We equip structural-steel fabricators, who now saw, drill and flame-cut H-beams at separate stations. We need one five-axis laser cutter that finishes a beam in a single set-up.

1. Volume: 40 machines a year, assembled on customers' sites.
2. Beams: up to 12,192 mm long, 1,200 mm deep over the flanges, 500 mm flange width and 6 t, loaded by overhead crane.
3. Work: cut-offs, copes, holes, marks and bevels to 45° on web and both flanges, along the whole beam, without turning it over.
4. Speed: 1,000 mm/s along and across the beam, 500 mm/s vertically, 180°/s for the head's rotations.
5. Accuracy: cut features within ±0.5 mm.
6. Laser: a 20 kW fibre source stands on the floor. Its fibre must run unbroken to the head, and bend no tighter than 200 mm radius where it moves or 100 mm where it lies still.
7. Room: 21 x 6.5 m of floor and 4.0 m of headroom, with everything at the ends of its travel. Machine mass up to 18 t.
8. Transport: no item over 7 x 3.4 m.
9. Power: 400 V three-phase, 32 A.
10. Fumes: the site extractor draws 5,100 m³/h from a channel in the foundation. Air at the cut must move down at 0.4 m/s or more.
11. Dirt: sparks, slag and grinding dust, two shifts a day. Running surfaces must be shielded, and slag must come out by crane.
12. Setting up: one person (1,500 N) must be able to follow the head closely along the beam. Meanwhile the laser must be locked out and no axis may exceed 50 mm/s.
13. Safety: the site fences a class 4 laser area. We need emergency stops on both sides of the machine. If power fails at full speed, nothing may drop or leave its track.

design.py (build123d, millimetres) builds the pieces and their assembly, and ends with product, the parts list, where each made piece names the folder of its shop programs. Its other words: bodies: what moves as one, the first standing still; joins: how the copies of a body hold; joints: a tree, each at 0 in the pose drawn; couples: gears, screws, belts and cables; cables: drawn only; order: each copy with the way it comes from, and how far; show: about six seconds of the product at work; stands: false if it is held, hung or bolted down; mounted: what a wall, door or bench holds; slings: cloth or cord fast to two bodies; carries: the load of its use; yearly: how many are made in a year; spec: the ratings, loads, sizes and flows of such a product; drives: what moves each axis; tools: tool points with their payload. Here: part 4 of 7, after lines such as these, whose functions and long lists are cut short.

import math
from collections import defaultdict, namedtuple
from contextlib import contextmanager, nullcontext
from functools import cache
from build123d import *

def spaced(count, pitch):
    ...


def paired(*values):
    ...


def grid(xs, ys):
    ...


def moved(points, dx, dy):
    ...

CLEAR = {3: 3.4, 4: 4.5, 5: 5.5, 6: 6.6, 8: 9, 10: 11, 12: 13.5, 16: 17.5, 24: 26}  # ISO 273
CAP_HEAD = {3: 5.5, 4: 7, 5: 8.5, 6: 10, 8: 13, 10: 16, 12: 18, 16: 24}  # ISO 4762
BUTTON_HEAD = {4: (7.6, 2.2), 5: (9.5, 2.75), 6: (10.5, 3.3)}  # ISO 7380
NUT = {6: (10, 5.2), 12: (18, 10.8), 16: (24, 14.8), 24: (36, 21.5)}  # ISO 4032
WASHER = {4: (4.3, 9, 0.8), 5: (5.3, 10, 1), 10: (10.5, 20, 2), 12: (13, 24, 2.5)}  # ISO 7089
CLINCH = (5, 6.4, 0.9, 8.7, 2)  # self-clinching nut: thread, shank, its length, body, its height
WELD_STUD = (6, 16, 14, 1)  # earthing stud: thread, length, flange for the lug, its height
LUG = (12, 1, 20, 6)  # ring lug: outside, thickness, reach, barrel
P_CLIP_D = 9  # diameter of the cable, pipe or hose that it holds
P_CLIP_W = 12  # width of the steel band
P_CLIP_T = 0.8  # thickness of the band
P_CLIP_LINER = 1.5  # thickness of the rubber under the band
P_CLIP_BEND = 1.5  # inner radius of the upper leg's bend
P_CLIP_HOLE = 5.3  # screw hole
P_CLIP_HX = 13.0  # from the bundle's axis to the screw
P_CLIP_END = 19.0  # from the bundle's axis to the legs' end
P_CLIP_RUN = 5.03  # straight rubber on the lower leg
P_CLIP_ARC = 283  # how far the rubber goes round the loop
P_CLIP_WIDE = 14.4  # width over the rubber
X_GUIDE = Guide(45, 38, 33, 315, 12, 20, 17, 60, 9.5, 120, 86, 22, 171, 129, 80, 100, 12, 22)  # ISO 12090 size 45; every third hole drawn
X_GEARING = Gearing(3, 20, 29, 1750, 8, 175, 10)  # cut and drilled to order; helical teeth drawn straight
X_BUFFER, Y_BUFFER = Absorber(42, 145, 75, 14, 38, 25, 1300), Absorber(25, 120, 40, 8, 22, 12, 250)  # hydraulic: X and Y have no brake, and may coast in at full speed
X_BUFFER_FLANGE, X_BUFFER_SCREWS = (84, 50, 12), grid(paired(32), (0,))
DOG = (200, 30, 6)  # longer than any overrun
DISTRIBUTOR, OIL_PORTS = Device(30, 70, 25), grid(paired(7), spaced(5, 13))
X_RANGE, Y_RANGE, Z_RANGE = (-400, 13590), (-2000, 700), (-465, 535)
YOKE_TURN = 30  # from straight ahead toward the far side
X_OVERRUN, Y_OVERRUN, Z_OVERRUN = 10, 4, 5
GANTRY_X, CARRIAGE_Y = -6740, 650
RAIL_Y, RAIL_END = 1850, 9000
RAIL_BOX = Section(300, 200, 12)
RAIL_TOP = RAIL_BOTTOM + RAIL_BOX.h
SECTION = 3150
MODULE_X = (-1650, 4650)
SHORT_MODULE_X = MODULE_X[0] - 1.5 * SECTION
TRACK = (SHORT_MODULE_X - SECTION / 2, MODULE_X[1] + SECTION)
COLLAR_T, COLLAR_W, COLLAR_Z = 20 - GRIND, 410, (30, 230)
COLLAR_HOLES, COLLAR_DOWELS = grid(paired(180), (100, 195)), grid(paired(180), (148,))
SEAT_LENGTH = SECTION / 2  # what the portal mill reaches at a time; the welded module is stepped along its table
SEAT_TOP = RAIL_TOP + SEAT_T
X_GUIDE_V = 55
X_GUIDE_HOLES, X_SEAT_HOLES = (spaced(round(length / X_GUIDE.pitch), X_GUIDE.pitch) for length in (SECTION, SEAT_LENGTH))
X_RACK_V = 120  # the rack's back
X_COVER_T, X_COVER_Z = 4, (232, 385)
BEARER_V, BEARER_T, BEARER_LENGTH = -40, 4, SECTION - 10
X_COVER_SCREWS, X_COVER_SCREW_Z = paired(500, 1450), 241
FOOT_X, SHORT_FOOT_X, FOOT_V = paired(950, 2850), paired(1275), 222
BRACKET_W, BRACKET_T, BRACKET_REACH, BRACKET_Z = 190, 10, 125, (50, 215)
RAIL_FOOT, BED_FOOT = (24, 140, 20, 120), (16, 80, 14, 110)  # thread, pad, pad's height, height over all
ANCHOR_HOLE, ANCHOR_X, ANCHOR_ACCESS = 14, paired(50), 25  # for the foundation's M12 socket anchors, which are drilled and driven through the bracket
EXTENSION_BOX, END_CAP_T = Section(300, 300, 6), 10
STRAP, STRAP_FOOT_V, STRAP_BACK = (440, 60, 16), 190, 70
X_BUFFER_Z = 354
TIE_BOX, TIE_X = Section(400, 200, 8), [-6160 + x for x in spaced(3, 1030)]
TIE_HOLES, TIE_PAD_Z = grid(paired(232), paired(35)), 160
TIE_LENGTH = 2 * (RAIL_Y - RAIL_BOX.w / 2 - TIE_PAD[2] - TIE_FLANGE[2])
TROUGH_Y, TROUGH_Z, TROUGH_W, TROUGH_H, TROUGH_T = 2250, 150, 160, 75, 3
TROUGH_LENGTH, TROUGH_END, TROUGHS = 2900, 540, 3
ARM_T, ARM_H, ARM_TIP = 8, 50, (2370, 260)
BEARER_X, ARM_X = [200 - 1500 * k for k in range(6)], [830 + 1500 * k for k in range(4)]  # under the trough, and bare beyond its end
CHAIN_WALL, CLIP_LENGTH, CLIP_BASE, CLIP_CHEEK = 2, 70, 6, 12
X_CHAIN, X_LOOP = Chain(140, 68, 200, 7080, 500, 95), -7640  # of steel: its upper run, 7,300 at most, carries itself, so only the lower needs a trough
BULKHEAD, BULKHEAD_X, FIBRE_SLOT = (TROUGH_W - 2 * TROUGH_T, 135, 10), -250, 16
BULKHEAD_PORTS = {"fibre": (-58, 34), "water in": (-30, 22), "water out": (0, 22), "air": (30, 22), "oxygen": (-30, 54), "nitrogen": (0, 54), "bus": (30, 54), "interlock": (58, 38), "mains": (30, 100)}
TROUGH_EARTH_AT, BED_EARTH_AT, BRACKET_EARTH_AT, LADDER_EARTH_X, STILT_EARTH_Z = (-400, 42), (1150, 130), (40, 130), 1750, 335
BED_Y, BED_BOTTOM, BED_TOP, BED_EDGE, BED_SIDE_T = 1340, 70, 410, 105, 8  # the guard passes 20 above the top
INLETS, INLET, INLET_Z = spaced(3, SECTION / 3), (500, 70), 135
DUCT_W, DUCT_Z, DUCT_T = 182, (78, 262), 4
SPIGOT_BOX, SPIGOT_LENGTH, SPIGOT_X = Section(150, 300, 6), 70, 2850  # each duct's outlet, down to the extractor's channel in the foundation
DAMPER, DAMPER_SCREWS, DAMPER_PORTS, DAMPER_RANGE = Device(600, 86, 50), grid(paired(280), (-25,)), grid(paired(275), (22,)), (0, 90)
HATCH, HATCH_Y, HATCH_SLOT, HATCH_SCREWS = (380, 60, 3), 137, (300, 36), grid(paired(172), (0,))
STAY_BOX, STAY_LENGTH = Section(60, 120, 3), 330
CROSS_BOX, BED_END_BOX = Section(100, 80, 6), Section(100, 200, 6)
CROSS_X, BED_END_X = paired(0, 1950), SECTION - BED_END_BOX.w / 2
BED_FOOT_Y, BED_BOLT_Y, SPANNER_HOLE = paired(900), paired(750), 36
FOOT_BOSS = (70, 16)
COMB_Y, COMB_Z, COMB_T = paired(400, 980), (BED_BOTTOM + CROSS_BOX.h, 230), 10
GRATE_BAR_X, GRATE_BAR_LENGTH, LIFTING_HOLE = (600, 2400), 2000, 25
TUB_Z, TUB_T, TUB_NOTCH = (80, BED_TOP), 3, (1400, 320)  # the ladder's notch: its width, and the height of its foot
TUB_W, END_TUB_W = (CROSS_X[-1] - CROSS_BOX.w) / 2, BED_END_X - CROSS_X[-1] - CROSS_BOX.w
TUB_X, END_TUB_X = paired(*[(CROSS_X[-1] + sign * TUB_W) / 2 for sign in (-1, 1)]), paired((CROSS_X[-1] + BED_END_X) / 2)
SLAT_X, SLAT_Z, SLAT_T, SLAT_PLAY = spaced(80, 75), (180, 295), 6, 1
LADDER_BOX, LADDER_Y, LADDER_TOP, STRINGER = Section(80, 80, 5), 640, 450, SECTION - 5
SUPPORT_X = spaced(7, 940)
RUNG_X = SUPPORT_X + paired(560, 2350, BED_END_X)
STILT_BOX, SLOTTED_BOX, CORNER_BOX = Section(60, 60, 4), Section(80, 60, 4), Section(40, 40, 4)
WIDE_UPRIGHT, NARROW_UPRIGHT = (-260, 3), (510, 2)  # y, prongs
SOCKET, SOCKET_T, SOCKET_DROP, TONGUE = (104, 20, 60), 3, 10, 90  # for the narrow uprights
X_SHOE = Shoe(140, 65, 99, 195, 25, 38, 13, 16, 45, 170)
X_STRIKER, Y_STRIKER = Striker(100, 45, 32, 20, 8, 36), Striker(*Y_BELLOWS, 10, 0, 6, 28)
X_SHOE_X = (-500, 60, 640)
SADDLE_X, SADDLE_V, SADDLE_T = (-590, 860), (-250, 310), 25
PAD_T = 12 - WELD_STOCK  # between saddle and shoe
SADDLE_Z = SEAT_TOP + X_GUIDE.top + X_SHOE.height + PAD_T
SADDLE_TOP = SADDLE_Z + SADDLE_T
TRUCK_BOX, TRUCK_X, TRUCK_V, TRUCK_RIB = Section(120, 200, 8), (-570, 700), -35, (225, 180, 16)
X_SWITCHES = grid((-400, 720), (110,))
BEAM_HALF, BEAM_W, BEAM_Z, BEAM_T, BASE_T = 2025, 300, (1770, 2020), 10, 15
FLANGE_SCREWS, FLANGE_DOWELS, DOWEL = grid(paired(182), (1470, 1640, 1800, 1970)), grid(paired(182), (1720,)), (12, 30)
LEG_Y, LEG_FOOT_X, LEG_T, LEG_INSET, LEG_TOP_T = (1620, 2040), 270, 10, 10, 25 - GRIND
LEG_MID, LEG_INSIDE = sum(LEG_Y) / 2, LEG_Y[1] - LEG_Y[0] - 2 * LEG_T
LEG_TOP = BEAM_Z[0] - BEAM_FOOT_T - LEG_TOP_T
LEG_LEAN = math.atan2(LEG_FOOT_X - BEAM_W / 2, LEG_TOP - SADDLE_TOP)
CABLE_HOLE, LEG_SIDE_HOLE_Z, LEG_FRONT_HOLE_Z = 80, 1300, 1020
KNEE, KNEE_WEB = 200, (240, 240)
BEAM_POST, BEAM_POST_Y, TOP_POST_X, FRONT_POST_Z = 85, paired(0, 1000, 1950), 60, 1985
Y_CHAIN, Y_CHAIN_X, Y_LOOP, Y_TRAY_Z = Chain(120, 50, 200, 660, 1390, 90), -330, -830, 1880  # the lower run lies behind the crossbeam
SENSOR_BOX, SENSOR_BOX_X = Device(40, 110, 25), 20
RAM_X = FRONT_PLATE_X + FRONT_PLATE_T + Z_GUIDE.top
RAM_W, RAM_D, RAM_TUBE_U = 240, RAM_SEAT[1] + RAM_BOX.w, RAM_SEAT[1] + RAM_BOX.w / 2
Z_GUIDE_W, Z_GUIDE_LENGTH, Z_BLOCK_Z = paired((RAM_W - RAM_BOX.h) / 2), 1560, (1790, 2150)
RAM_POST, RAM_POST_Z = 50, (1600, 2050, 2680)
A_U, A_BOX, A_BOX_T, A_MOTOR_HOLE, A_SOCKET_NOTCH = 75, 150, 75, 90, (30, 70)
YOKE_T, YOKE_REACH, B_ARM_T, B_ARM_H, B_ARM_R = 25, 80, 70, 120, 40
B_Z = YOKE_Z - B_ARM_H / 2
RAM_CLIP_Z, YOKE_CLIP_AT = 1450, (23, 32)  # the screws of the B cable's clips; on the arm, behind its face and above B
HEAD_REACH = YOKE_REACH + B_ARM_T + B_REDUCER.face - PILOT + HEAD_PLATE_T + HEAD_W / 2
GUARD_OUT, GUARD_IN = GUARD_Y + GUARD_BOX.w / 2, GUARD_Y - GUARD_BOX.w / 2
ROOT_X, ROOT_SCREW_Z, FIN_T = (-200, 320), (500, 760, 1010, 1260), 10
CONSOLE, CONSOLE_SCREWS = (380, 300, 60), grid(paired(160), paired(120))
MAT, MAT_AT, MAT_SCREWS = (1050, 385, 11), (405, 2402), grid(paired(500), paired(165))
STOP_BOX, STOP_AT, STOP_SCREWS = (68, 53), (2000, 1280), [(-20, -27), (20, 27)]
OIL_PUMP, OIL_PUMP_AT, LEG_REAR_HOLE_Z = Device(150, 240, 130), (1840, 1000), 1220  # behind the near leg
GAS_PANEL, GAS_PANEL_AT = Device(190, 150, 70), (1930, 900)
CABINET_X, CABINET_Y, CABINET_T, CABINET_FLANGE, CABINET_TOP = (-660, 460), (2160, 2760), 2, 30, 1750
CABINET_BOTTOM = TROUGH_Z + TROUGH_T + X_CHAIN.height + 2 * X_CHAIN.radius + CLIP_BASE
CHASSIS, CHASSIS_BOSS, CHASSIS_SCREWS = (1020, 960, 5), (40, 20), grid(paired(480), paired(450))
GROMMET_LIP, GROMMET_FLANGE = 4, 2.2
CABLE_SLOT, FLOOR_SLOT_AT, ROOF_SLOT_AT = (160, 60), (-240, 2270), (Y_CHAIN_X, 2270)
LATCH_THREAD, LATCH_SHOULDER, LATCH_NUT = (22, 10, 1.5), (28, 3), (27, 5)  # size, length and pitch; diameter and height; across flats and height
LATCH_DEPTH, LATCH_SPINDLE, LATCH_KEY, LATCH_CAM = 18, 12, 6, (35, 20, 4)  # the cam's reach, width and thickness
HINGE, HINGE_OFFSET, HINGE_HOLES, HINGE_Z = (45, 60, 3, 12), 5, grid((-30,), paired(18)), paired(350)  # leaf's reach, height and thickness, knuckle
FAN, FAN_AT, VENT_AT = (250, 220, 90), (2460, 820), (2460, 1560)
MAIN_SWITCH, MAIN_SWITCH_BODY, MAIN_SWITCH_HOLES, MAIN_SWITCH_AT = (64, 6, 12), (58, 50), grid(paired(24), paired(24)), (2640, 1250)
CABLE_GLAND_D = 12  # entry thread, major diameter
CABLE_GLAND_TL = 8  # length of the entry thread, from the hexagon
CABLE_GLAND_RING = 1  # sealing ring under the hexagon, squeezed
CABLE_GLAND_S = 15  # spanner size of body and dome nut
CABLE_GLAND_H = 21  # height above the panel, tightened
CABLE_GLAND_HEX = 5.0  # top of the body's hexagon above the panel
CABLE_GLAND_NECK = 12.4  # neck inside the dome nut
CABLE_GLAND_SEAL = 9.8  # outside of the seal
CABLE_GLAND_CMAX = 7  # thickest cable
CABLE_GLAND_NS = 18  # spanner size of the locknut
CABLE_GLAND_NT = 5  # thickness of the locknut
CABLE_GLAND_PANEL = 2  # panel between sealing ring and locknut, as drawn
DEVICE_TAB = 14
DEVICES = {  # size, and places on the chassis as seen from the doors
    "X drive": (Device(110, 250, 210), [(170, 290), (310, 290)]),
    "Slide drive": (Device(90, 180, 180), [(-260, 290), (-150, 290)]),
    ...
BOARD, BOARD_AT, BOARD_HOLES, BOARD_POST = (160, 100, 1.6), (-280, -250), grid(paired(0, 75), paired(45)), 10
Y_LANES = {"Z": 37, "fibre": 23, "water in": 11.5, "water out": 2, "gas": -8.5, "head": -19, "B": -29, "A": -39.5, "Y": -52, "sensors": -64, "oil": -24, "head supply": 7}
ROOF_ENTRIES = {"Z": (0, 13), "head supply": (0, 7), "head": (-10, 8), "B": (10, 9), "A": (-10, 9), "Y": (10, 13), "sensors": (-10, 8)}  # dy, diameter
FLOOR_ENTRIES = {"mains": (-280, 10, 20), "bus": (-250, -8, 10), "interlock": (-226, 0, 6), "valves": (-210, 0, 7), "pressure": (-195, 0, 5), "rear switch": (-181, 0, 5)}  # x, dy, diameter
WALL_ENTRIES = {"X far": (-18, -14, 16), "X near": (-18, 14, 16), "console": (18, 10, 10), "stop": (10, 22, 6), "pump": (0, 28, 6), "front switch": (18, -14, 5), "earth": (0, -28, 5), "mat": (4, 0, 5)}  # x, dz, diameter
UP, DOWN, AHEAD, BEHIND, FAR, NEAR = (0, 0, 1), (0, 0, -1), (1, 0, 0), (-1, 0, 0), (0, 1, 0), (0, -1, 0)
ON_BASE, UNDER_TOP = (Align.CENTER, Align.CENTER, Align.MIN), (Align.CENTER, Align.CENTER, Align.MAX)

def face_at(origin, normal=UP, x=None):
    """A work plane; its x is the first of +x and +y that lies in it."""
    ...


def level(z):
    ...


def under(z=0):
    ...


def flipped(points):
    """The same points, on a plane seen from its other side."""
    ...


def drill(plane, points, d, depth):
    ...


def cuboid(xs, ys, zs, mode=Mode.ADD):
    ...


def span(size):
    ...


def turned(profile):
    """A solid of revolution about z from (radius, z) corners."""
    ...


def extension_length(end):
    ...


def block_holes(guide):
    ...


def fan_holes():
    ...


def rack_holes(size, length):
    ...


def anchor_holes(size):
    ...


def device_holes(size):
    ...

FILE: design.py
def device(size, fins=0):
    """A cased unit on a back plate with two screw tabs, with a row of terminals at each end of its face."""
    w, h, d = size
    with BuildPart() as case:
        Box(w, h, d - 8, align=ON_BASE)
        Box(w, h + 2 * DEVICE_TAB, 3, align=ON_BASE)
        with Locations(*grid([0], span(0.7 * h))):
            Box(0.8 * w, 0.2 * h, d, align=ON_BASE)
        if fins:
            with Locations(*[(x, 0, 6) for x in spaced(fins, w / (fins + 1))]):
                Box(w / (2 * fins + 2), h, 0.25 * d, align=ON_BASE, mode=Mode.SUBTRACT)
        drill(level(3), device_holes(size), CLEAR[5], 3)
    return case.part


@cache
def make_x_drive():
    return device(DEVICES["X drive"][0], fins=6)


@cache
def make_slide_drive():
    return device(DEVICES["Slide drive"][0], fins=5)


@cache
def make_wrist_drive():
    return device(DEVICES["Wrist drive"][0], fins=3)


@cache
def make_braking_resistor():
    return device(DEVICES["Braking resistor"][0])


@cache
def make_main_breaker():
    return device(DEVICES["Main breaker"][0])


@cache
def make_mains_filter():
    return device(DEVICES["Mains filter"][0])


@cache
def make_contactor():
    return device(DEVICES["Contactor"][0])


@cache
def make_safety_relay():
    return device(DEVICES["Safety relay"][0])


@cache
def make_bus_coupler():
    return device(DEVICES["Bus coupler"][0])


@cache
def make_power_supply():
    return device(DEVICES["Power supply"][0])


@cache
def make_fuse_block():
    return device(DEVICES["Fuse block"][0])


@cache
def make_branch_breaker():
    return device(DEVICES["Branch breaker"][0])


@cache
def make_sensor_box():
    return device(SENSOR_BOX)


def ported_bar(size, ports, d):
    with BuildPart() as bar:
        Box(size.w, size.h, size.d - 4, align=ON_BASE)
        Box(size.w, size.h + 2 * DEVICE_TAB, 3, align=ON_BASE)
        with Locations(*ports):
            Cylinder(d / 2, size.d, align=ON_BASE)
        drill(level(3), device_holes(size), CLEAR[5], 3)
    return bar.part


def earth_ways():
    return spaced(8, 15)


@cache
def make_earth_bar():
    return ported_bar(DEVICES["Earth bar"][0], grid([0], earth_ways()), 9)


@cache
def make_oil_distributor():
    return ported_bar(DISTRIBUTOR, OIL_PORTS, 8)


@cache
def make_main_switch_front():
    """Plate and handle."""
    side, t, _ = MAIN_SWITCH
    with BuildPart() as front:
        with BuildSketch():
            RectangleRounded(side, side, 3)
        extrude(amount=t)
        Cylinder(19, t + 4, align=ON_BASE)
        with BuildSketch(level(t)):
            SlotOverall(44, 10)
        extrude(amount=26)
        drill(face_at((12, -5, t + 16), NEAR), [(0, 0)], 8, 10)  # for a padlock
        drill(level(t), MAIN_SWITCH_HOLES, CLEAR[4], t)
    return front.part


@cache
def make_main_switch_body():
    """Behind the panel, whose back lies on z = 0; its shaft reaches through to the handle."""
    side, depth = MAIN_SWITCH_BODY
    with BuildPart() as body:
        with BuildSketch():
            RectangleRounded(side, side, 4)
        extrude(amount=-depth)
        Cylinder(4, CABINET_T, align=ON_BASE)
        drill(level(0), MAIN_SWITCH_HOLES, 4, 12)
    return body.part


@cache
def make_gas_panel():
    w, h, d = GAS_PANEL
    with BuildPart() as panel:
        Box(w, h + 2 * DEVICE_TAB, 3, align=ON_BASE)
        cuboid(span(w), (-h / 2, 0), (0, d))  # manifold
        with Locations(*[face_at((x, 0, d / 2), FAR) for x in spaced(4, 46)]):  # three valve coils and the proportional valve
            Cylinder(19, h / 2, align=ON_BASE)
        drill(level(3), device_holes(GAS_PANEL), CLEAR[5], 3)
    return panel.part


@cache
def make_oil_pump():
    w, h, d = OIL_PUMP
    with BuildPart() as pump:
        Box(w, h + 2 * DEVICE_TAB, 3, align=ON_BASE)
        cuboid(span(w), (h / 6, h / 2), (0, d))  # motor and timer
        with Locations(face_at((0, h / 6, d / 2), NEAR)):
            Cylinder(d / 2 - 6, 2 * h / 3, align=ON_BASE)  # tank
        drill(level(3), device_holes(OIL_PUMP), CLEAR[5], 3)
    return pump.part


def filter_grille(depth):
    side, d, _ = FAN
    with BuildPart() as grille:
        Box(side, side, 10, align=ON_BASE)
        Cylinder(d / 2, depth, align=UNDER_TOP)
        drill(level(4), [(0, 0)], d - 6, depth + 4)
        with Locations(*[(0, y, 0) for y in spaced(9, 16)]):  # the mat behind these slots is not drawn
            Box(d - 70, 10, 10, align=ON_BASE, mode=Mode.SUBTRACT)
        drill(level(10), fan_holes(), CLEAR[5], 10)
    return grille.part


@cache
def make_filter_fan():
    return filter_grille(FAN[2])


@cache
def make_exit_filter():
    return filter_grille(20)


def hinge_leaf(knuckles, pin):
    """Along -y from the pin, on the outside of a corner."""
    reach, height, t, d = HINGE
    with BuildPart() as leaf:
        cuboid((-HINGE_OFFSET, t - HINGE_OFFSET), (-reach, -d / 2 - 1), span(height))
        for low, high in knuckles:
            cuboid((-HINGE_OFFSET, t - HINGE_OFFSET), (-reach, 0), (low, high))
            with Locations((0, 0, low)):
                Cylinder(d / 2, high - low, align=ON_BASE)
        Cylinder(3 if pin else 3.05, height, mode=Mode.ADD if pin else Mode.SUBTRACT)
        drill(face_at((t - HINGE_OFFSET, 0, 0), AHEAD), HINGE_HOLES, CLEAR[5], t)
    return leaf.part


@cache
def make_hinge_frame_leaf():
    return hinge_leaf([(-HINGE[1] / 2, -HINGE[1] / 4), (HINGE[1] / 4, HINGE[1] / 2)], pin=True)


@cache
def make_hinge_door_leaf():
    with BuildPart() as leaf:
        add(hinge_leaf([span(HINGE[1] / 2 - 0.2)], pin=False))
        mirror(about=Plane((0, 0, 0), z_dir=(1, -1, 0)), mode=Mode.REPLACE)
    return leaf.part


@cache
def make_latch_body():
    """The door's face lies on z = 0; a ring inside brakes the spindle."""
    (m, length, _), (d, height), bore, back = LATCH_THREAD, LATCH_SHOULDER, LATCH_SPINDLE / 2 + 0.05, -CABINET_T
    return turned([(bore, -LATCH_DEPTH), (m / 2 - 1, -LATCH_DEPTH), (m / 2 - 1, back - height), (d / 2, back - height), (d / 2, back), (m / 2, back), (m / 2, back + length), (bore, back + length)])


@cache
def make_latch_nut():
    return hexagon_nut(LATCH_THREAD[0], *LATCH_NUT)


@cache
def make_latch_cam():
    """Drawn open, as the door is hung; a quarter turn takes its bevelled nose behind the lip of the cabinet's floor or roof."""
    (reach, width, t), top = LATCH_CAM, LATCH_THREAD[1] - CABINET_T
    with BuildPart() as cam:
        cuboid((reach - width / 2, reach), span(width), (-LATCH_DEPTH, -2 * CABINET_T))
        chamfer(cam.edges().group_by(Axis.Z)[-1].filter_by(Axis.X), t)
        cuboid((-width / 2, reach), span(width), (-LATCH_DEPTH - t, -LATCH_DEPTH))
        with Locations((0, 0, top)):
            Cylinder(LATCH_SPINDLE / 2, top + LATCH_DEPTH, align=UNDER_TOP)
            Box(LATCH_KEY, LATCH_KEY, LATCH_KEY, align=UNDER_TOP, mode=Mode.SUBTRACT)
    return cam.part


@cache
def make_zone_damper():
    """Flap housing with its air motor and valve; the bed's wall lies on z = 0."""
    w, h, d = DAMPER
    with BuildPart() as housing:
        Box(w, h, d, align=ON_BASE)
        with BuildSketch():
            SlotOverall(*INLET)
        extrude(amount=d, mode=Mode.SUBTRACT)
        cuboid((INLET[0] / 2, w / 2), (-10, h / 2), (d, d + 40))
        drill(face_at((INLET[0] / 2 + 10, 0, d / 2), AHEAD), [(0, 0)], 8.1, INLET[0] + 20)
        drill(level(d), DAMPER_SCREWS, CLEAR[6], d)
    return housing.part


@cache
def make_damper_flap():
    with BuildPart() as flap:
        with BuildSketch():
            SlotOverall(INLET[0] - 1, INLET[1] - 1)
        extrude(amount=1, both=True)
        Cylinder(4, INLET[0] + 19.8, rotation=(0, 90, 0))
    return flap.part


@cache
def make_safety_mat():
    length, width, t = MAT
    with BuildPart() as mat:
        Box(length, width, t, align=ON_BASE)
        chamfer(mat.edges().group_by(Axis.Z)[-1], t - 3)
        drill(level(t), MAT_SCREWS, CLEAR[6], t)
    return mat.part


def grommet(length, width, t, entries=()):
    """The panel lies under z = 0. With entries it is closed by a membrane, which grips each cable."""
    layers = ((GROMMET_LIP, 0, GROMMET_FLANGE), (0, -t, t), (GROMMET_LIP, -t - GROMMET_FLANGE, GROMMET_FLANGE))
    with BuildPart() as rubber:
        for lip, z, height in layers:
            with BuildSketch(level(z)):
                for grown, mode in [(lip, Mode.ADD)] + [(-GROMMET_LIP, Mode.SUBTRACT)] * bool(lip or not entries):
                    if length > width:
                        SlotOverall(length + 2 * grown, width + 2 * grown, mode=mode)
                    else:
                        Circle(width / 2 + grown, mode=mode)
            extrude(amount=height)
        for x, y, d in entries:
            drill(level(0), [(x, y)], d, t)
    return rubber.part


@cache
def make_wall_grommet():
    return grommet(CABLE_HOLE, CABLE_HOLE, CABINET_T, [(-x, z, d) for x, z, d in WALL_ENTRIES.values()])


@cache
def make_chassis_grommet():
    return grommet(CABLE_HOLE, CABLE_HOLE, CHASSIS[2])


@cache
def make_leg_grommet():
    return grommet(CABLE_HOLE, CABLE_HOLE, LEG_T)


def cable_gland_helper(s, z, h):
    with BuildPart() as hexagon:
        with Locations((0, 0, z)):
            Cylinder(0.578 * s, h, align=(Align.CENTER, Align.CENTER, Align.MIN))
        chamfer(hexagon.faces().sort_by(Axis.Z)[-1].edges(), 0.05 * s)
        with BuildSketch(Plane.XY.offset(z)):
            RegularPolygon(s / 2, 6, major_radius=False)
        extrude(amount=h, mode=Mode.INTERSECT)
    return hexagon.part


def make_cable_gland_body():
    r, top, end = CABLE_GLAND_D / 2, 0.66 * CABLE_GLAND_H, CABLE_GLAND_RING - CABLE_GLAND_TL
    with BuildPart() as body:
        add(cable_gland_helper(CABLE_GLAND_S, CABLE_GLAND_RING, CABLE_GLAND_HEX - CABLE_GLAND_RING))
        with BuildSketch(Plane.XZ):  # entry thread below, neck for the dome nut above
            Polygon((0, end), (r - 0.7, end), (r, end + 0.7), (r, CABLE_GLAND_RING + 0.5), (CABLE_GLAND_NECK / 2, CABLE_GLAND_RING + 0.5), (CABLE_GLAND_NECK / 2, top), (0, top), align=None)
        revolve(axis=Axis.Z)
        with BuildSketch(Plane.XZ):  # cable bore, and the pocket of the seal
            Polygon((0, -CABLE_GLAND_TL - 1), (CABLE_GLAND_CMAX / 2 + 0.4, -CABLE_GLAND_TL - 1), (CABLE_GLAND_CMAX / 2 + 0.4, CABLE_GLAND_HEX), (CABLE_GLAND_SEAL / 2, CABLE_GLAND_HEX), (CABLE_GLAND_SEAL / 2, top + 1), (0, top + 1), align=None)
        revolve(axis=Axis.Z, mode=Mode.SUBTRACT)
    return body.part


def make_cable_gland_seal():
    with BuildPart() as seal:
        with BuildSketch(Plane.XZ):
            Polygon((CABLE_GLAND_CMAX / 2, CABLE_GLAND_HEX), (CABLE_GLAND_SEAL / 2 - 0.05, CABLE_GLAND_HEX), (CABLE_GLAND_SEAL / 2 - 0.05, 0.7 * CABLE_GLAND_H), (CABLE_GLAND_CMAX / 2 + 0.6, 0.93 * CABLE_GLAND_H), (CABLE_GLAND_CMAX / 2, 0.93 * CABLE_GLAND_H), align=None)
        revolve(axis=Axis.Z)
        with BuildSketch():  # the sealing ring under the hexagon
            Circle(CABLE_GLAND_S / 2)
            Circle(CABLE_GLAND_D / 2 + 0.1, mode=Mode.SUBTRACT)
        extrude(amount=CABLE_GLAND_RING)
    return seal.part


def make_cable_gland_dome_nut():
    low, mouth = CABLE_GLAND_HEX + 1, CABLE_GLAND_CMAX / 2 + 0.7
    with BuildPart() as nut:
        add(cable_gland_helper(CABLE_GLAND_S, low, 0.64 * CABLE_GLAND_H - low))
        with BuildSketch(Plane.XZ):  # the rounded dome
            with BuildLine():
                Polyline((0, low), (0.48 * CABLE_GLAND_S, low), (0.48 * CABLE_GLAND_S, 0.7 * CABLE_GLAND_H))
                RadiusArc((0.48 * CABLE_GLAND_S, 0.7 * CABLE_GLAND_H), (mouth + 0.5, CABLE_GLAND_H), -0.42 * CABLE_GLAND_S)
                Polyline((mouth + 0.5, CABLE_GLAND_H), (0, CABLE_GLAND_H), (0, low))
            make_face()
        revolve(axis=Axis.Z)
        with BuildSketch(Plane.XZ):  # thread, then the cone that squeezes the seal
            Polygon((0, low - 1), (CABLE_GLAND_NECK / 2 + 0.05, low - 1), (CABLE_GLAND_NECK / 2 + 0.05, 0.67 * CABLE_GLAND_H), (CABLE_GLAND_SEAL / 2, 0.7 * CABLE_GLAND_H + 0.1), (mouth, 0.93 * CABLE_GLAND_H), (mouth, CABLE_GLAND_H + 1), (0, CABLE_GLAND_H + 1), align=None)
        revolve(axis=Axis.Z, mode=Mode.SUBTRACT)
    return nut.part


def make_cable_gland_locknut():
    with BuildPart() as nut:
        add(cable_gland_helper(CABLE_GLAND_NS, CABLE_GLAND_PANEL, CABLE_GLAND_NT), rotation=(180, 0, 0))
        Cylinder(CABLE_GLAND_D / 2 + 0.05, 4 * CABLE_GLAND_H, mode=Mode.SUBTRACT)
    return nut.part


def lane_x(lane):
    return Y_CHAIN_X - 12 - Y_LANES[lane]


@cache
def make_slot_grommet():
    return grommet(*CABLE_SLOT, CABINET_T, [(lane_x(lane) - ROOF_SLOT_AT[0], y, d) for lane, (y, d) in ROOF_ENTRIES.items()])


@cache
def make_floor_grommet():
    return grommet(*CABLE_SLOT, CABINET_T, [(x - FLOOR_SLOT_AT[0], y, d) for x, y, d in FLOOR_ENTRIES.values()])


@cache
def make_console():
    w, h, d = CONSOLE
    with BuildPart() as console:
        with BuildSketch():
            RectangleRounded(w, h, 12)
        extrude(amount=d)
        cuboid(span(w - 70), (-h / 2 + 60, h / 2 - 25), (d - 2, d), Mode.SUBTRACT)  # screen
        with Locations(*[(x, 28 - h / 2, d) for x in spaced(5, 60)]):  # jog and reset
            Cylinder(14, 8, align=ON_BASE)
        drill(under(), CONSOLE_SCREWS, 5, 12)
    return console.part


@cache
def make_stop_box():
    side, height = STOP_BOX
    with BuildPart() as case:
        with BuildSketch():
            RectangleRounded(side, side, 6)
        extrude(amount=height)
        drill(under(), flipped(STOP_SCREWS), 5, 12)
    return case.part


@cache
def make_stop_button():
    return turned([(0, 0), (15, 0), (15, 11), (10, 11), (10, 20), (20, 20), (20, 32), (12, 39), (0, 39)])


# ================================================================ bought: feet and fasteners
def levelling_foot(size):
    m, pad, thick, height = size
    return turned([(0, 0), (pad / 2, 0), (pad / 2, thick / 2), (m, thick), (m / 2, thick), (m / 2, height), (0, height)])


@cache
def make_rail_foot():
    """Its pad is flat where the anchors bear."""
    m, pad, thick, height = RAIL_FOOT
    with BuildPart() as foot:
        add(turned([(0, 0), (pad / 2, 0), (pad / 2, 0.7 * thick), (1.4 * m, 0.7 * thick), (m, thick), (m / 2, thick), (m / 2, height), (0, height)]))
        drill(level(thick), grid(ANCHOR_X, [0]), ANCHOR_HOLE, thick)
    return foot.part


@cache
def make_bed_foot():
    return levelling_foot(BED_FOOT)


def hexagon(across):
    with BuildSketch() as sketch:
        RegularPolygon(across / 2, 6, major_radius=False)
    return sketch.sketch


def post(m, length, across):
    with BuildPart() as spacer:
        extrude(hexagon(across), amount=length)
        Cylinder(m / 2, m + 2, align=UNDER_TOP)
        drill(level(length), [(0, 0)], m, 2.5 * m)
    return spacer.part


@cache
def make_beam_post():
    return post(6, BEAM_POST, 13)


@cache
def make_ram_post():
    return post(6, RAM_POST, 13)


@cache
def make_board_post():
    return post(3, BOARD_POST, 5.5)


@cache
def make_cap_screw(m, length):
    with BuildPart() as screw:
        Cylinder(CAP_HEAD[m] / 2, m, align=ON_BASE)
        Cylinder(m / 2, length, align=UNDER_TOP)
        extrude(level(m) * hexagon(0.8 * m), amount=-m / 2, mode=Mode.SUBTRACT)
    return screw.part


@cache
def make_button_screw(m, length):
    d, height = BUTTON_HEAD[m]
    with BuildPart() as screw:
        add(turned([(0, -length), (m / 2, -length), (m / 2, 0), (d / 2, 0), (d / 2, 0.2 * height), (0.4 * d, 0.65 * height), (0.24 * d, height), (0, height)]))
        extrude(level(height) * hexagon(0.6 * m), amount=-0.6 * height, mode=Mode.SUBTRACT)
    return screw.part


def hexagon_nut(m, across, height):
    with BuildPart() as nut:
        extrude(hexagon(across), amount=height)
        Hole(m / 2)
    return nut.part


@cache
def make_nut(m):
    return hexagon_nut(m, *NUT[m])


@cache
def make_clinch_nut():
    m, shank, depth, body, height = CLINCH
    return turned([(m / 2, -depth), (shank / 2, -depth), (shank / 2, 0), (body / 2, 0), (body / 2, height), (m / 2, height)])


def flat_ring(bore, outside, t):
    with BuildPart() as washer:
        Cylinder(outside / 2, t, align=ON_BASE)
        Hole(bore / 2)
    return washer.part


@cache
def make_washer(m):
    return flat_ring(*WASHER[m])


@cache
def make_weld_stud():
    m, length, rim, height = WELD_STUD
    return turned([(0, 0), (rim / 2, 0), (rim / 2, height), (m / 2, height), (m / 2, length), (0, length)])


@cache
def make_ring_lug():
    outside, t, reach, barrel = LUG
    with BuildPart() as lug:
        Cylinder(outside / 2, t, align=ON_BASE)
        cuboid((0, reach), span(barrel), (0, t))
        with Locations(face_at((reach, 0, barrel / 2 + t / 2), AHEAD)):
            Cylinder(barrel / 2, reach / 2, align=UNDER_TOP)
        drill(level(t), [(0, 0)], CLEAR[WELD_STUD[0]], t)
    return lug.part


@cache
def make_p_clip_band():
    r, b = P_CLIP_D / 2 + P_CLIP_LINER + P_CLIP_T / 2, P_CLIP_BEND + P_CLIP_T / 2  # to the middle of the band: the loop, the upper leg's bend
    zl, zu = r + P_CLIP_T / 2, 1.5 * P_CLIP_T + 0.2
    fall = math.asin((zl - zu - b) / (r + b))
    xb = (r + b) * math.cos(fall)
    deg = math.degrees(fall)
    with BuildPart() as band:
        with BuildLine(Plane.XZ) as path:
            Line((P_CLIP_END, P_CLIP_T / 2), (0, P_CLIP_T / 2))
            CenterArc((0, zl), r, -90, -270 - deg)
            CenterArc((xb, zu + b), b, 180 - deg, 90 + deg)
            Line((xb, zu), (P_CLIP_END, zu))
        with BuildSketch(Plane(origin=(P_CLIP_END, 0, P_CLIP_T / 2), x_dir=(0, 1, 0), z_dir=(-1, 0, 0))):
            Rectangle(P_CLIP_W, P_CLIP_T)
        sweep(path=path.line)
        with Locations((P_CLIP_HX, 0)):
            Cylinder(P_CLIP_HOLE / 2, 10, mode=Mode.SUBTRACT)
        fillet(band.edges().filter_by(Axis.Z).group_by(Axis.X)[-1], 0.4 * P_CLIP_W)  # the legs' rounded ends
    return band.part


@cache
def make_p_clip_liner():
    r = P_CLIP_D / 2 + P_CLIP_LINER  # the band's inside
    zl = r + P_CLIP_T
    with BuildPart() as liner:
        with BuildSketch(Plane.YZ) as channel:  # a channel that grips the band's edges
            with Locations((0, (P_CLIP_T + P_CLIP_LINER - 0.8) / 2)):
                Rectangle(P_CLIP_WIDE, P_CLIP_T + P_CLIP_LINER + 0.8)
            with Locations((0, P_CLIP_T / 2)):
                Rectangle(P_CLIP_W + 0.1, P_CLIP_T + 0.1, mode=Mode.SUBTRACT)
            with Locations((0, -0.5)):
                Rectangle(P_CLIP_W - 4, 1.2, mode=Mode.SUBTRACT)
        extrude(amount=P_CLIP_RUN)
        revolve(channel.sketch, axis=Axis((0, 0, zl), (0, 1, 0)), revolution_arc=P_CLIP_ARC)
        split(bisect_by=Plane.XY)  # the screw presses the lips flat on the face below
    return liner.part


@cache
def make_dowel(d, length):
    with BuildPart() as pin:
        Cylinder(d / 2, length, align=ON_BASE)
        chamfer(pin.edges().filter_by(GeomType.CIRCLE), d / 10)
    return pin.part


# ================================================================ layout: where each copy sits, and the step that puts it there
PLACES, BODIES, JOINS, ORDER, FASTENERS = defaultdict(list), defaultdict(list), [], [], {}
TROUGH_ARMS, EARTH_LUGS, LATCHES = {}, {}, {}
site = {"body": "frame", "origin": Vector(), "side": 1, "steps": ORDER}
SIDES, DOORS = {"far": 1, "near": -1}, {"rear door": -1, "front door": 1}
GANTRY, CARRIAGE, RAM = Vector(GANTRY_X, 0, 0), Vector(GANTRY_X, CARRIAGE_Y, 0), Vector(GANTRY_X + RAM_X, CARRIAGE_Y, 0)
YOKE = Plane((A_U, 0, B_Z), Vector(AHEAD).rotate(Axis.Z, YOKE_TURN), UP)  # on the ram, where A and B cross; x runs out along B
HEAD_FRAME = Plane(YOKE.from_local_coords((HEAD_REACH, 0)), YOKE.y_dir, UP)
B_CLIPS = {
    "ram": face_at((RAM_D, Z_GUIDE_W[1] - P_CLIP_HX, RAM_CLIP_Z), AHEAD),
    "yoke": Plane(YOKE.from_local_coords((YOKE_REACH + B_ARM_T - YOKE_CLIP_AT[0] + P_CLIP_HX, B_ARM_H / 2, YOKE_CLIP_AT[1])), -YOKE.x_dir, YOKE.y_dir),
}


@contextmanager
def working(**changes):
    """Sets body, origin or side. Sizes are those of the far side; the near side is its mirror image."""
    before = dict(site)
    site.update(changes)
    yield
    site.update(before)


def sided(v):
    x, y, z = Vector(v)
    return Vector(x, site["side"] * y, z)


def listed(v):
    return [round(c, 4) for c in Vector(v)]


def place(name, plane, turn="x", body=None):
    """On the near side a piece is turned end for end along its x or y, or turned over if its thickness is given."""
    origin, x, z = plane.origin, plane.x_dir, plane.z_dir
    if site["side"] < 0 and turn != "y":
        origin, x, z = (origin, -x, z) if turn == "x" else (origin + z * turn, x, -z)
    PLACES[name].append(Plane(site["origin"] + sided(origin), sided(x), sided(z)).location)
    copy = f"{name}-{len(PLACES[name])}"
    BODIES[body or site["body"]].append(copy)
    return copy


def step(copies, way=UP, travel=300, first=None):
    moves = {"path": [listed(sided(first)), listed(sided(way) * travel)]} if first else {"from": listed(sided(way)), "travel": travel}
    site["steps"].append({"put": list(copies), **moves})
    return copies


def join(kind, copy, others):
    JOINS.extend([copy, other, kind] for other in others)


def put_all(name, planes, way=UP, travel=300, turn="x", body=None, **joined):
    copies = step([place(name, plane, turn, body) for plane in planes], way, travel)
    for kind, others in joined.items():
        for copy in copies:
            join(kind, copy, others)
    return copies


def put(name, plane, way=UP, travel=300, **more):
    return put_all(name, [plane], way, travel, **more)[0]


@contextmanager
def group(name, way=UP, travel=500, first=None):
    """A subassembly that is built aside and put in as one."""
    steps = []
    with working(steps=steps):
        yield
    name = f"{name} {sum(s.get('group', '').startswith(name) for s in ORDER) + 1}"
    ORDER.append({"group": name, "steps": steps})
    step(["@" + name], way, travel, first)


def on(plane, points):
    return [plane.shift_origin(plane.from_local_coords(p)) for p in points]


def within(frame, plane):
    """A plane that is given in another's coordinates."""
    return Plane(frame.location * plane.location)


def backed(plane, depth=0):
    """The face opposite this one, so deep behind it."""
    return Plane(plane.offset(-depth).origin, plane.x_dir, -plane.z_dir)


def fasten(name, bought, planes, travel, body=None):
    FASTENERS[name] = bought
    return put_all(name, planes, planes[0].z_dir, travel, body=body)


def screws(m, length, planes, body=None):
    return fasten(f"Screw M{m}x{length}", f"ISO4762 M{m}x{length}", planes, length + m, body)


def button_screws(m, length, planes):
    return fasten(f"Button screw M{m}x{length}", f"ISO7380 M{m}x{length}", planes, length + m)


def nuts(m, planes, travel=40):
    return fasten(f"Nut M{m}", f"ISO4032 M{m}", planes, travel)


def washers(m, planes):
    """Gives the faces that the screws then bear on."""
    fasten(f"Washer M{m}", f"ISO7089 M{m}", planes, 10)
    return [at.offset(WASHER[m][2]) for at in planes]


def earth_stud(name, plane, onto):
    """Welded stud, left bare, with the ring lug of its wire and a nut."""
    m, length, _, height = WELD_STUD
    put("Weld stud", plane, plane.z_dir, 2 * length, weld=[onto])
    put("Ring lug", plane.offset(height), plane.z_dir, 2 * length)
    EARTH_LUGS[name] = site["body"], PLACES["Ring lug"][-1]
    nuts(m, [plane.offset(height + LUG[1])], 2 * length)


def clinch_nuts(planes, into):
    for nut in fasten("Clinch nut", f"CLINCH M{CLINCH[0]}", planes, 5):
        join("press", nut, [into])


def dowels(size, planes, into):
    for pin in fasten("Dowel {}x{}".format(*size), "ISO2338 {}x{}".format(*size), planes, 2 * size[1]):
        join("press", pin, [into])


def upright_tube(x, y, low, high):
    return face_at((x, y, (low + high) / 2), NEAR, UP)


# ---------------------------------------------------------------- rails
def rail_face(x, z, v=0, normal=UP, along=None):
    return face_at((x, RAIL_Y + v, z), normal, along)


def rail_fittings(middle, tube):
    """Pads for the cross ties and, on the far rail, arms for the X chain."""
    on_it = lambda xs: [x for x in xs if abs(x - middle) < SECTION / 2]
    for x in on_it(TIE_X):
        put("Tie pad", rail_face(x, TIE_PAD_Z, -RAIL_BOX.w / 2, NEAR), NEAR, 60, weld=[tube])
    for x in on_it(BEARER_X + ARM_X) if site["side"] > 0 else ():
        TROUGH_ARMS[x] = put("Trough arm" if x in ARM_X else "Trough bearer", rail_face(x - ARM_T / 2, 0, RAIL_BOX.w / 2, AHEAD), FAR, 60, weld=[tube])

def rail_module(x, sections, feet, sides):
    """Welded, stress relieved at 600 C, and then machined and drilled as one. Gives its rear collar."""
    with group("rail module"):
        tubes = []
        for dx in spaced(sections, SECTION):
            tubes.append(put("Rail tube", rail_face(x + dx, RAIL_TOP - RAIL_BOX.h / 2), weld=tubes))
            for half in spaced(2, SEAT_LENGTH):
                put("Rail seat", rail_face(x + dx + half, RAIL_TOP), weld=tubes[-1:])
            put("Cover bearer", rail_face(x + dx, (RAIL_TOP + X_COVER_Z[1] - X_COVER_T) / 2, BEARER_V, NEAR), weld=tubes[-1:])
            rail_fittings(x + dx, tubes[-1])
        collar = put("Rail collar", rail_face(x - sections * SECTION / 2 + COLLAR_T, 0, 0, BEHIND, NEAR), BEHIND, 60, weld=tubes[:1])
        put("Rail collar", rail_face(x + sections * SECTION / 2 - COLLAR_T, 0, 0, AHEAD), AHEAD, 60, weld=tubes[-1:])
        for sign in sides:
            for dx in feet:
                bracket = put("Foot bracket", rail_face(x + dx, BRACKET_Z[0], sign * RAIL_BOX.w / 2, UP, (sign, 0, 0)), (0, sign, 0), 60, weld=[tubes[-(dx > 0)]])
                if (site["side"], sign, dx) == (1, -1, FOOT_X[2]):
                    earth_stud(("rail", x), rail_face(x + dx + BRACKET_W / 2, BRACKET_EARTH_AT[1], -RAIL_BOX.w / 2 - BRACKET_EARTH_AT[0], AHEAD, DOWN), bracket)
        spots, m = grid(feet, [sign * FOOT_V for sign in sides]), RAIL_FOOT[0]
        with group("rail feet", DOWN, 100):
            put_all("Rail foot", on(rail_face(x, 0), spots))
            nuts(m, on(rail_face(x, BRACKET_Z[0] - NUT[m][1]), spots), 100)
        nuts(m, on(rail_face(x, BRACKET_Z[0] + BRACKET_T), spots), 60)
    return collar


def collar_bolts(x):
    screws(12, 55, on(rail_face(x + COLLAR_T, 0, 0, AHEAD), COLLAR_HOLES))
    nuts(12, on(rail_face(x - COLLAR_T, 0, 0, BEHIND, NEAR), COLLAR_HOLES), 20)


def rail_extension(end):
    sign, length, z = 2 * end - 1, extension_length(end), X_COVER_Z[1] - EXTENSION_BOX.h / 2
    out, back, strap_x = (AHEAD, BEHIND)[1 - end], (AHEAD, BEHIND)[end], sign * (RAIL_END - STRAP_BACK)
    inner, strap_top = rail_face(TRACK[end], 0, 0, back, (0, -sign, 0)), z - EXTENSION_BOX.h / 2
    with group("rail extension", out, 200):
        plate = put("Stop plate", inner.offset(-COLLAR_T))
        tube = put(("Rear extension", "Front extension")[end], rail_face(TRACK[end] + sign * (COLLAR_T + length / 2), z), out, turn=0, weld=[plate])
        put("End cap", rail_face(sign * (RAIL_END - END_CAP_T), z, 0, out, (0, sign, 0)), out, weld=[tube])
        put("Foot strap", rail_face(strap_x, strap_top - STRAP[2], 0, UP, FAR), DOWN, weld=[tube])
        put_all("Bed foot", on(rail_face(strap_x, 0), grid([0], paired(STRAP_FOOT_V))), DOWN, 60)
        nuts(BED_FOOT[0], on(rail_face(strap_x, strap_top), grid([0], paired(STRAP_FOOT_V))))
        land = rail_face(TRACK[end], X_BUFFER_Z, X_GUIDE_V, back)
        mouth = land.offset(X_BUFFER_FLANGE[2])
        step([place("X buffer", land), place("X buffer rod", mouth)], back, X_BUFFER.length)
        screws(8, 25, on(mouth, X_BUFFER_SCREWS))
    collar_bolts(TRACK[end])


SECTION_X = [TRACK[0] + (k + 0.5) * SECTION for k in range(round((TRACK[1] - TRACK[0]) / SECTION))]
X_RACKS = round((TRACK[1] - TRACK[0]) / X_GEARING.length)
X_RACK_X = [TRACK[0] + (k + 0.5) * X_GEARING.length for k in range(X_RACKS)]


def dog_place(switch, travel, overrun):
    return switch + travel + math.copysign(overrun + DOG[0] / 2, travel)


def rail_cover(x):
    dogs = [(dog_place(GANTRY_X + dx, travel, X_OVERRUN), v) for (dx, v), travel in zip(X_SWITCHES, X_RANGE)]
    dogs = [dog for dog in dogs if abs(dog[0] - x) < SECTION / 2 and site["side"] > 0]
    with group("rail cover", UP, 200) if dogs else nullcontext():
        cover = put("Rail cover", rail_face(x, 0), UP, 200)
        for dog_x, v in dogs:
            put("Limit dog", rail_face(dog_x, X_COVER_Z[1], v), UP, 50, weld=[cover])


def x_striker(at):
    put("X striker", at, at.z_dir, 30)
    screws(X_STRIKER.screw, 45, on(at.offset(X_STRIKER.t), grid(paired(X_STRIKER.screw_y), [0])))


def rail():
    rail_module(SHORT_MODULE_X, 1, SHORT_FOOT_X, [1])  # the cross ties steady its inner side
    for x in MODULE_X:
        collar = rail_module(x, 2, FOOT_X, [-1, 1])
        collar_bolts(x - SECTION)
        dowels(DOWEL, on(rail_face(x - SECTION - DOWEL[1] / 2, 0, 0, AHEAD), COLLAR_DOWELS), collar)
    put_all("X end guide", [rail_face(x, SEAT_TOP, X_GUIDE_V) for x in (TRACK[0] + SEAT_LENGTH / 2, TRACK[1] - SEAT_LENGTH / 2)], UP, 100)
    for x in SECTION_X[1:]:
        put("X guide", rail_face(x - SECTION / 2, SEAT_TOP, X_GUIDE_V), UP, 100)
    screws(X_GUIDE.screw, 35, on(rail_face(0, SEAT_TOP + X_GUIDE.height - X_GUIDE.sink, X_GUIDE_V), [(x + dx, 0) for x in SECTION_X for dx in X_GUIDE_HOLES]))
    for x in X_RACK_X:
        put("X rack", rail_face(x, SEAT_TOP, X_RACK_V), UP, 100)
    rack_top = rail_face(0, SEAT_TOP + X_GEARING.side - X_GEARING.screw - 1, X_RACK_V + X_GEARING.back)
    screws(X_GEARING.screw, 35, on(rack_top, [(x + dx, 0) for x in X_RACK_X for dx in rack_holes(X_GEARING, X_GEARING.length)]))
    with working(body="gantry", origin=GANTRY):
        put_all("X block", [rail_face(x, SEAT_TOP, X_GUIDE_V) for x in X_SHOE_X], BEHIND, 2100)
        shoes = [rail_face(x, SEAT_TOP + X_GUIDE.top, X_GUIDE_V) for x in X_SHOE_X]
        put_all("X shoe", shoes, UP, 100)
        screws(X_GUIDE.thread, 30, [p for at in shoes for p in on(at.offset(X_SHOE.plate - X_SHOE.sink), block_holes(X_GUIDE))])
        for sign, x in ((-1, X_SHOE_X[0]), (1, X_SHOE_X[-1])):
            x_striker(rail_face(x + sign * X_SHOE.length / 2, SEAT_TOP + X_GUIDE.top + X_SHOE.plate / 2, X_GUIDE_V, (sign, 0, 0), (0, sign, 0)))
    rail_extension(0)
    rail_extension(1)
    for x in SECTION_X:
        rail_cover(x)
    button_screws(6, 12, on(rail_face(0, X_COVER_SCREW_Z, -RAIL_BOX.w / 2 - X_COVER_T, NEAR), [(x + dx, 0) for x in SECTION_X for dx in X_COVER_SCREWS]))


def cross_tie(x):
    with group("cross tie"):
        tie = put("Cross tie", face_at((x, 0, TIE_PAD_Z), UP, FAR))
        for side in SIDES.values():
            with working(side=side):
                put("Tie flange", face_at((x, TIE_LENGTH / 2, TIE_PAD_Z), FAR), FAR, 60, weld=[tie])
    for side in SIDES.values():
        with working(side=side):
            screws(16, 35, on(face_at((x, TIE_LENGTH / 2, TIE_PAD_Z), NEAR), TIE_HOLES))


def bulkhead_face():
    return face_at((BULKHEAD_X + BULKHEAD[2] / 2, TROUGH_Y, TROUGH_Z + TROUGH_T), AHEAD)


def bulkhead(trough_length):
    face, t = bulkhead_face(), BULKHEAD[2]
    put("Bulkhead", face.offset(-t), weld=[trough_length])
    for name, lanes in (("Hose coupling", ("water in", "water out", "air", "oxygen", "nitrogen")), ("Signal socket", ("bus", "interlock")), ("Mains inlet", ("mains",))):
        put_all(name, on(face, [BULKHEAD_PORTS[lane] for lane in lanes]), AHEAD, 30)
    put("Inlet nut", backed(on(face, [BULKHEAD_PORTS["mains"]])[0], t), BEHIND, 30)


def cable_trough():
    """The lengths are welded to their arms on site, and touched up."""
    floor, lengths = face_at((0, TROUGH_Y, TROUGH_Z + TROUGH_T)), []
    for k in range(TROUGHS):
        middle = TROUGH_END - (k + 0.5) * TROUGH_LENGTH
        arms = [arm for x, arm in TROUGH_ARMS.items() if abs(x - middle) < TROUGH_LENGTH / 2]
        lengths.append(put("Trough" if k else "Anchor trough", face_at((middle, TROUGH_Y, TROUGH_Z)), weld=arms))
    earth_stud("trough", face_at(floor.from_local_coords(TROUGH_EARTH_AT)), lengths[0])
    bulkhead(lengths[0])
    clip_x = X_LOOP + X_CHAIN.moving_run - CLIP_LENGTH / 2 - 10
    step([place("X chain", face_at((X_LOOP, TROUGH_Y, x_loop_z()))), place("X chain clip", face_at((clip_x, TROUGH_Y, CABINET_BOTTOM - CLIP_BASE)), body="gantry")])
    anchors = on(floor, moved(anchor_holes(X_CHAIN), X_LOOP, 0))
    screws(6, 12, [at.offset(CHAIN_WALL) for at in anchors])
    nuts(6, [backed(at, TROUGH_T) for at in anchors])


def x_loop_z():
    return TROUGH_Z + TROUGH_T + X_CHAIN.height / 2 + X_CHAIN.radius


# ---------------------------------------------------------------- bed
def stilt(dx, y):
    """Its name, and the member that it stands on."""
    if dx in CROSS_X:
        return "Long stilt", CROSS_BOX
    return ("Corner stilt" if y < 0 else "Short stilt" if dx < 0 else "Slotted stilt"), BED_END_BOX


def bed_wall(x, members, tubs):
    """Side, duct and stays along one edge of a module."""
    sign, walls, floors, ducts = math.copysign(1, x), {}, {}, {}
    for half in (-1, 1):
        walls[half] = put("Bed side", face_at((half * SECTION / 2, BED_Y, 0)), FAR, weld=[copy for dx, copy in (members | tubs).items() if half * dx >= 0])
        floor = face_at((0, BED_Y + BED_SIDE_T, DUCT_Z[0] + DUCT_T / 2), (0, 0, half), (half, 0, 0))
        floors[half] = put("Outlet duct floor" if half == sign < 0 else "Duct floor", floor, FAR, turn=0, weld=[walls[half]])
        ducts[half] = put("Fume duct", face_at((half * SECTION / 2, BED_Y + BED_SIDE_T, 0)), FAR, weld=[walls[half], floors[half]])
    for dx in CROSS_X:
        put("Bed stay", face_at((dx, BED_Y - STAY_LENGTH / 2, COMB_Z[0] + STAY_BOX.h / 2), UP, FAR), weld=[walls[-1 if dx < 0 else 1], members[dx]])
    y = BED_Y + BED_SIDE_T + DUCT_W / 2
    put("Duct cap", face_at((sign * SECTION, y, sum(DUCT_Z) / 2), (sign, 0, 0)), (sign, 0, 0), 60, weld=[ducts[sign]])
    if sign < 0:
        put("Duct spigot", face_at((-SPIGOT_X, y, DUCT_Z[0] - SPIGOT_LENGTH / 2), AHEAD, UP), DOWN, 60, weld=[floors[sign]])
    if site["side"] > 0:
        earth_stud(("bed", x), face_at((BED_EARTH_AT[0], BED_Y + BED_SIDE_T + DUCT_W, BED_EARTH_AT[1]), FAR, DOWN), ducts[1])


def dampers_and_hatches():
    xs = [middle + dx for middle in paired(SECTION / 2) for dx in INLETS]
    inlets, hatches = on(face_at((0, BED_Y, INLET_Z), NEAR), grid(xs, [0])), on(level(DUCT_Z[1]), grid(xs, [BED_Y + BED_SIDE_T + HATCH_Y]))
    for at in inlets:
        flap = f"damper {len(PLACES['Damper flap']) + 1}"
        step([place("Zone damper", at), place("Damper flap", at.offset(DAMPER.d / 2), body=flap)], UP, 300)
    FASTENERS["Screw M6x60"] = "ISO4762 M6x60"
    step([place("Screw M6x60", p) for at in inlets for p in on(at.offset(DAMPER.d), DAMPER_SCREWS)], UP, 600, first=(0, -105, 0))
    put_all("Duct hatch", hatches, UP, 60)
    button_screws(5, 10, [p for at in hatches for p in on(at.offset(HATCH[2]), HATCH_SCREWS)])


def bed_frame(x):
    """One welded module; the two are bolted end to end."""
    members, tubs, stilts = {}, {}, {}
    with group("bed module"), working(origin=Vector(x, 0, 0)):
        for dx in CROSS_X + paired(BED_END_X):
            name, box = ("Bed member", CROSS_BOX) if dx in CROSS_X else ("Bed end", BED_END_BOX)
            members[dx] = put(name, face_at((dx, 0, BED_BOTTOM + box.h / 2), UP, NEAR if dx < 0 else FAR))
            put_all("Foot boss", on(level(BED_BOTTOM - FOOT_BOSS[1]), grid([dx], BED_FOOT_Y)), DOWN, 60, weld=[members[dx]])
        for name, xs, width in (("Zone tub", TUB_X, TUB_W), ("End zone tub", END_TUB_X, END_TUB_W)):
            for dx in xs:
                tubs[dx] = put(name, face_at((dx, 0, TUB_Z[0]), UP, BEHIND if dx < 0 else AHEAD), weld=[copy for at, copy in members.items() if abs(at - dx) < width])
        for dx, y in grid(members, paired(LADDER_Y)):
            name, box = stilt(dx, y)
            stilts[dx, y] = put(name, upright_tube(dx, y, BED_BOTTOM + box.h, LADDER_TOP - LADDER_BOX.h), weld=[members[dx]])
        earth_stud(("stilt", x), face_at((CROSS_X[-1], LADDER_Y + STILT_BOX.h / 2, STILT_EARTH_Z), FAR, BEHIND), stilts[CROSS_X[-1], LADDER_Y])
        for side in SIDES.values():
            with working(side=side):
                bed_wall(x, members, tubs)
        for side in SIDES.values():
            with working(side=side):
                dampers_and_hatches()
        spots, m = grid(members, BED_FOOT_Y), BED_FOOT[0]
        with group("bed feet", DOWN, 80):
            put_all("Bed foot", on(level(0), spots))
            nuts(m, on(level(BED_BOTTOM - FOOT_BOSS[1] - NUT[m][1]), spots), 80)
    return members, tubs, stilts


def ladder(module_x, stilts):
    """Lifts off when slats are changed. One stub locates it, the other keeps it in line."""
    z, stringers, sockets = LADDER_TOP - LADDER_BOX.h / 2, {}, {}
    with group("ladder"):
        for y, half in grid(paired(LADDER_Y), (-1, 1)):
            stringers[y, half] = put("Stringer", face_at((half * STRINGER / 2, y, z)), weld=[stringers[y, -1]] if half > 0 else [])
            if y > 0:
                put("Locating stub", face_at((half * BED_END_X, y, z - LADDER_BOX.h / 2)), DOWN, 60, weld=[stringers[y, half]])
        for x in RUNG_X:
            rung = put("Rung", face_at((x, 0, z), UP, FAR), weld=[copy for (_, half), copy in stringers.items() if half * x >= 0])
            if x in SUPPORT_X:
                put("Wide upright", face_at((x + LADDER_BOX.w / 2, WIDE_UPRIGHT[0], LADDER_TOP), AHEAD), AHEAD, 60, weld=[rung])
                sockets[x] = put("Upright socket", face_at((x + LADDER_BOX.w / 2 + SOCKET[1], NARROW_UPRIGHT[0], LADDER_TOP - SOCKET_DROP), BEHIND, NEAR), AHEAD, 60, weld=[rung])
        earth_stud(("ladder", module_x), face_at((LADDER_EARTH_X, LADDER_Y + LADDER_BOX.w / 2, z), FAR), stringers[LADDER_Y, 1])
    for (x, y), under_it in stilts.items():
        for half in (-1, 1):
            join("rests", stringers[y, half], [under_it] if half * x >= 0 else [])
    for x, socket_copy in sockets.items():
        put("Narrow upright", face_at((x + LADDER_BOX.w / 2, NARROW_UPRIGHT[0], LADDER_TOP), AHEAD), UP, 100, rests=[socket_copy])


def grate(half, seats):
    """Drops into the tubs' notches, and lies on the bed's members. Gives its combs."""
    with group("grate"):
        combs = put_all("Slat comb", [face_at((0, y + half * COMB_T / 2, 0), (0, -half, 0), (half, 0, 0)) for y in COMB_Y])
        put_all("Grate bar", [face_at((half * x - COMB_T / 2, 0, 0), AHEAD) for x in GRATE_BAR_X], weld=combs)
    for comb in combs:
        join("rests", comb, seats)
    return combs


def bed():
    frames = {x: bed_frame(x) for x in MODULE_X}
    seam, bolts = sum(MODULE_X) / 2, grid(BED_BOLT_Y, [BED_BOTTOM + BED_END_BOX.h / 2])
    fasten("Screw M16x35", "ISO4762 M16x35", on(face_at((seam + BED_END_BOX.wall, 0, 0), AHEAD), bolts), 2 * BED_END_BOX.w)
    nuts(16, on(face_at((seam - BED_END_BOX.wall, 0, 0), BEHIND, NEAR), bolts), 2 * BED_END_BOX.w)
    for x, (members, tubs, stilts) in frames.items():
        with working(origin=Vector(x, 0, 0)):
            for dx, tub in tubs.items():
                put("Slag tray" if dx in TUB_X else "End slag tray", face_at((dx, 0, TUB_Z[0] + TUB_T)), rests=[tub])
            for half in (-1, 1):
                row = grate(half, [members[0], members[half * CROSS_X[-1]], members[half * BED_END_X], tubs[half * END_TUB_X[-1]]])
                put_all("Slat", [face_at((dx - SLAT_T / 2, 0, SLAT_Z[0]), AHEAD) for dx in SLAT_X if half * dx > 0], rests=[row[0], row[-1]])
            ladder(x, stilts)


# ---------------------------------------------------------------- gantry
def leg():
    """Saddle, end truck, leg and knee, welded as one and stress relieved at 600 C before its pads and top are machined."""
    saddle = put("Saddle", rail_face(0, SADDLE_Z), turn=SADDLE_T)
    put_all("Saddle pad", [rail_face(x, SADDLE_Z - PAD_T, X_GUIDE_V) for x in X_SHOE_X], DOWN, 30, weld=[saddle])
    truck = put("End truck", rail_face(sum(TRUCK_X) / 2, SADDLE_TOP + TRUCK_BOX.h / 2, TRUCK_V), weld=[saddle])
    ribs = [rail_face(x - TRUCK_RIB[2] / 2, SADDLE_TOP, TRUCK_V + TRUCK_BOX.w / 2, AHEAD) for x in (X_SHOE_X[0], X_SHOE_X[-1])]
    put_all("Truck rib", ribs, turn=TRUCK_RIB[2], weld=[saddle, truck])
    outer, inner = (put(name, face_at((0, y, 0), NEAR), turn=LEG_T, weld=[saddle]) for name, y in (("Leg outer plate", LEG_Y[1]), ("Leg inner plate", LEG_Y[0] + LEG_T)))
    rear = put("Leg rear plate", face_at((LEG_INSET - BEAM_W / 2, LEG_MID, 0), AHEAD), turn=LEG_T, weld=[saddle, truck, outer, inner])
    slope = Plane((LEG_FOOT_X - LEG_INSET - LEG_T / math.cos(LEG_LEAN), LEG_MID, SADDLE_TOP), FAR, (math.cos(LEG_LEAN), 0, math.sin(LEG_LEAN)))
    front = put("Leg front plate", slope, turn=LEG_T, weld=[saddle, truck, outer, inner])
    top = put("Leg top", level(LEG_TOP), weld=[outer, inner, rear, front])
    cheeks = put_all("Knee cheek", [face_at((x - LEG_T / 2, LEG_Y[0], LEG_TOP), AHEAD, NEAR) for x in span(KNEE_WEB[0] + LEG_T)], NEAR, turn=LEG_T, weld=[inner, top])
    middle = (KNEE + 10) / 2
    put("Knee web", Plane((0, LEG_Y[0] - middle, LEG_TOP - middle), AHEAD, (0, 1, 1)), NEAR, weld=cheeks)
    for name, way, plate in (("Front fin", AHEAD, front), ("Rear fin", BEHIND, rear)):
        put(name, face_at((0, GUARD_IN, 0), NEAR), way, turn=FIN_T, weld=[plate])
    put("Leg grommet", face_at((0, LEG_Y[1], LEG_SIDE_HOLE_Z), FAR), FAR, 30, snap=[outer])
    put("Leg grommet", on(slope.offset(LEG_T), [(LEG_INSIDE / 4, LEG_FRONT_HOLE_Z - SADDLE_TOP)])[0], slope.z_dir, 30, snap=[front])
    put("Leg grommet", face_at((LEG_INSET - BEAM_W / 2, OIL_PUMP_AT[0], LEG_REAR_HOLE_Z), BEHIND), BEHIND, 30, snap=[rear])
    return outer, top
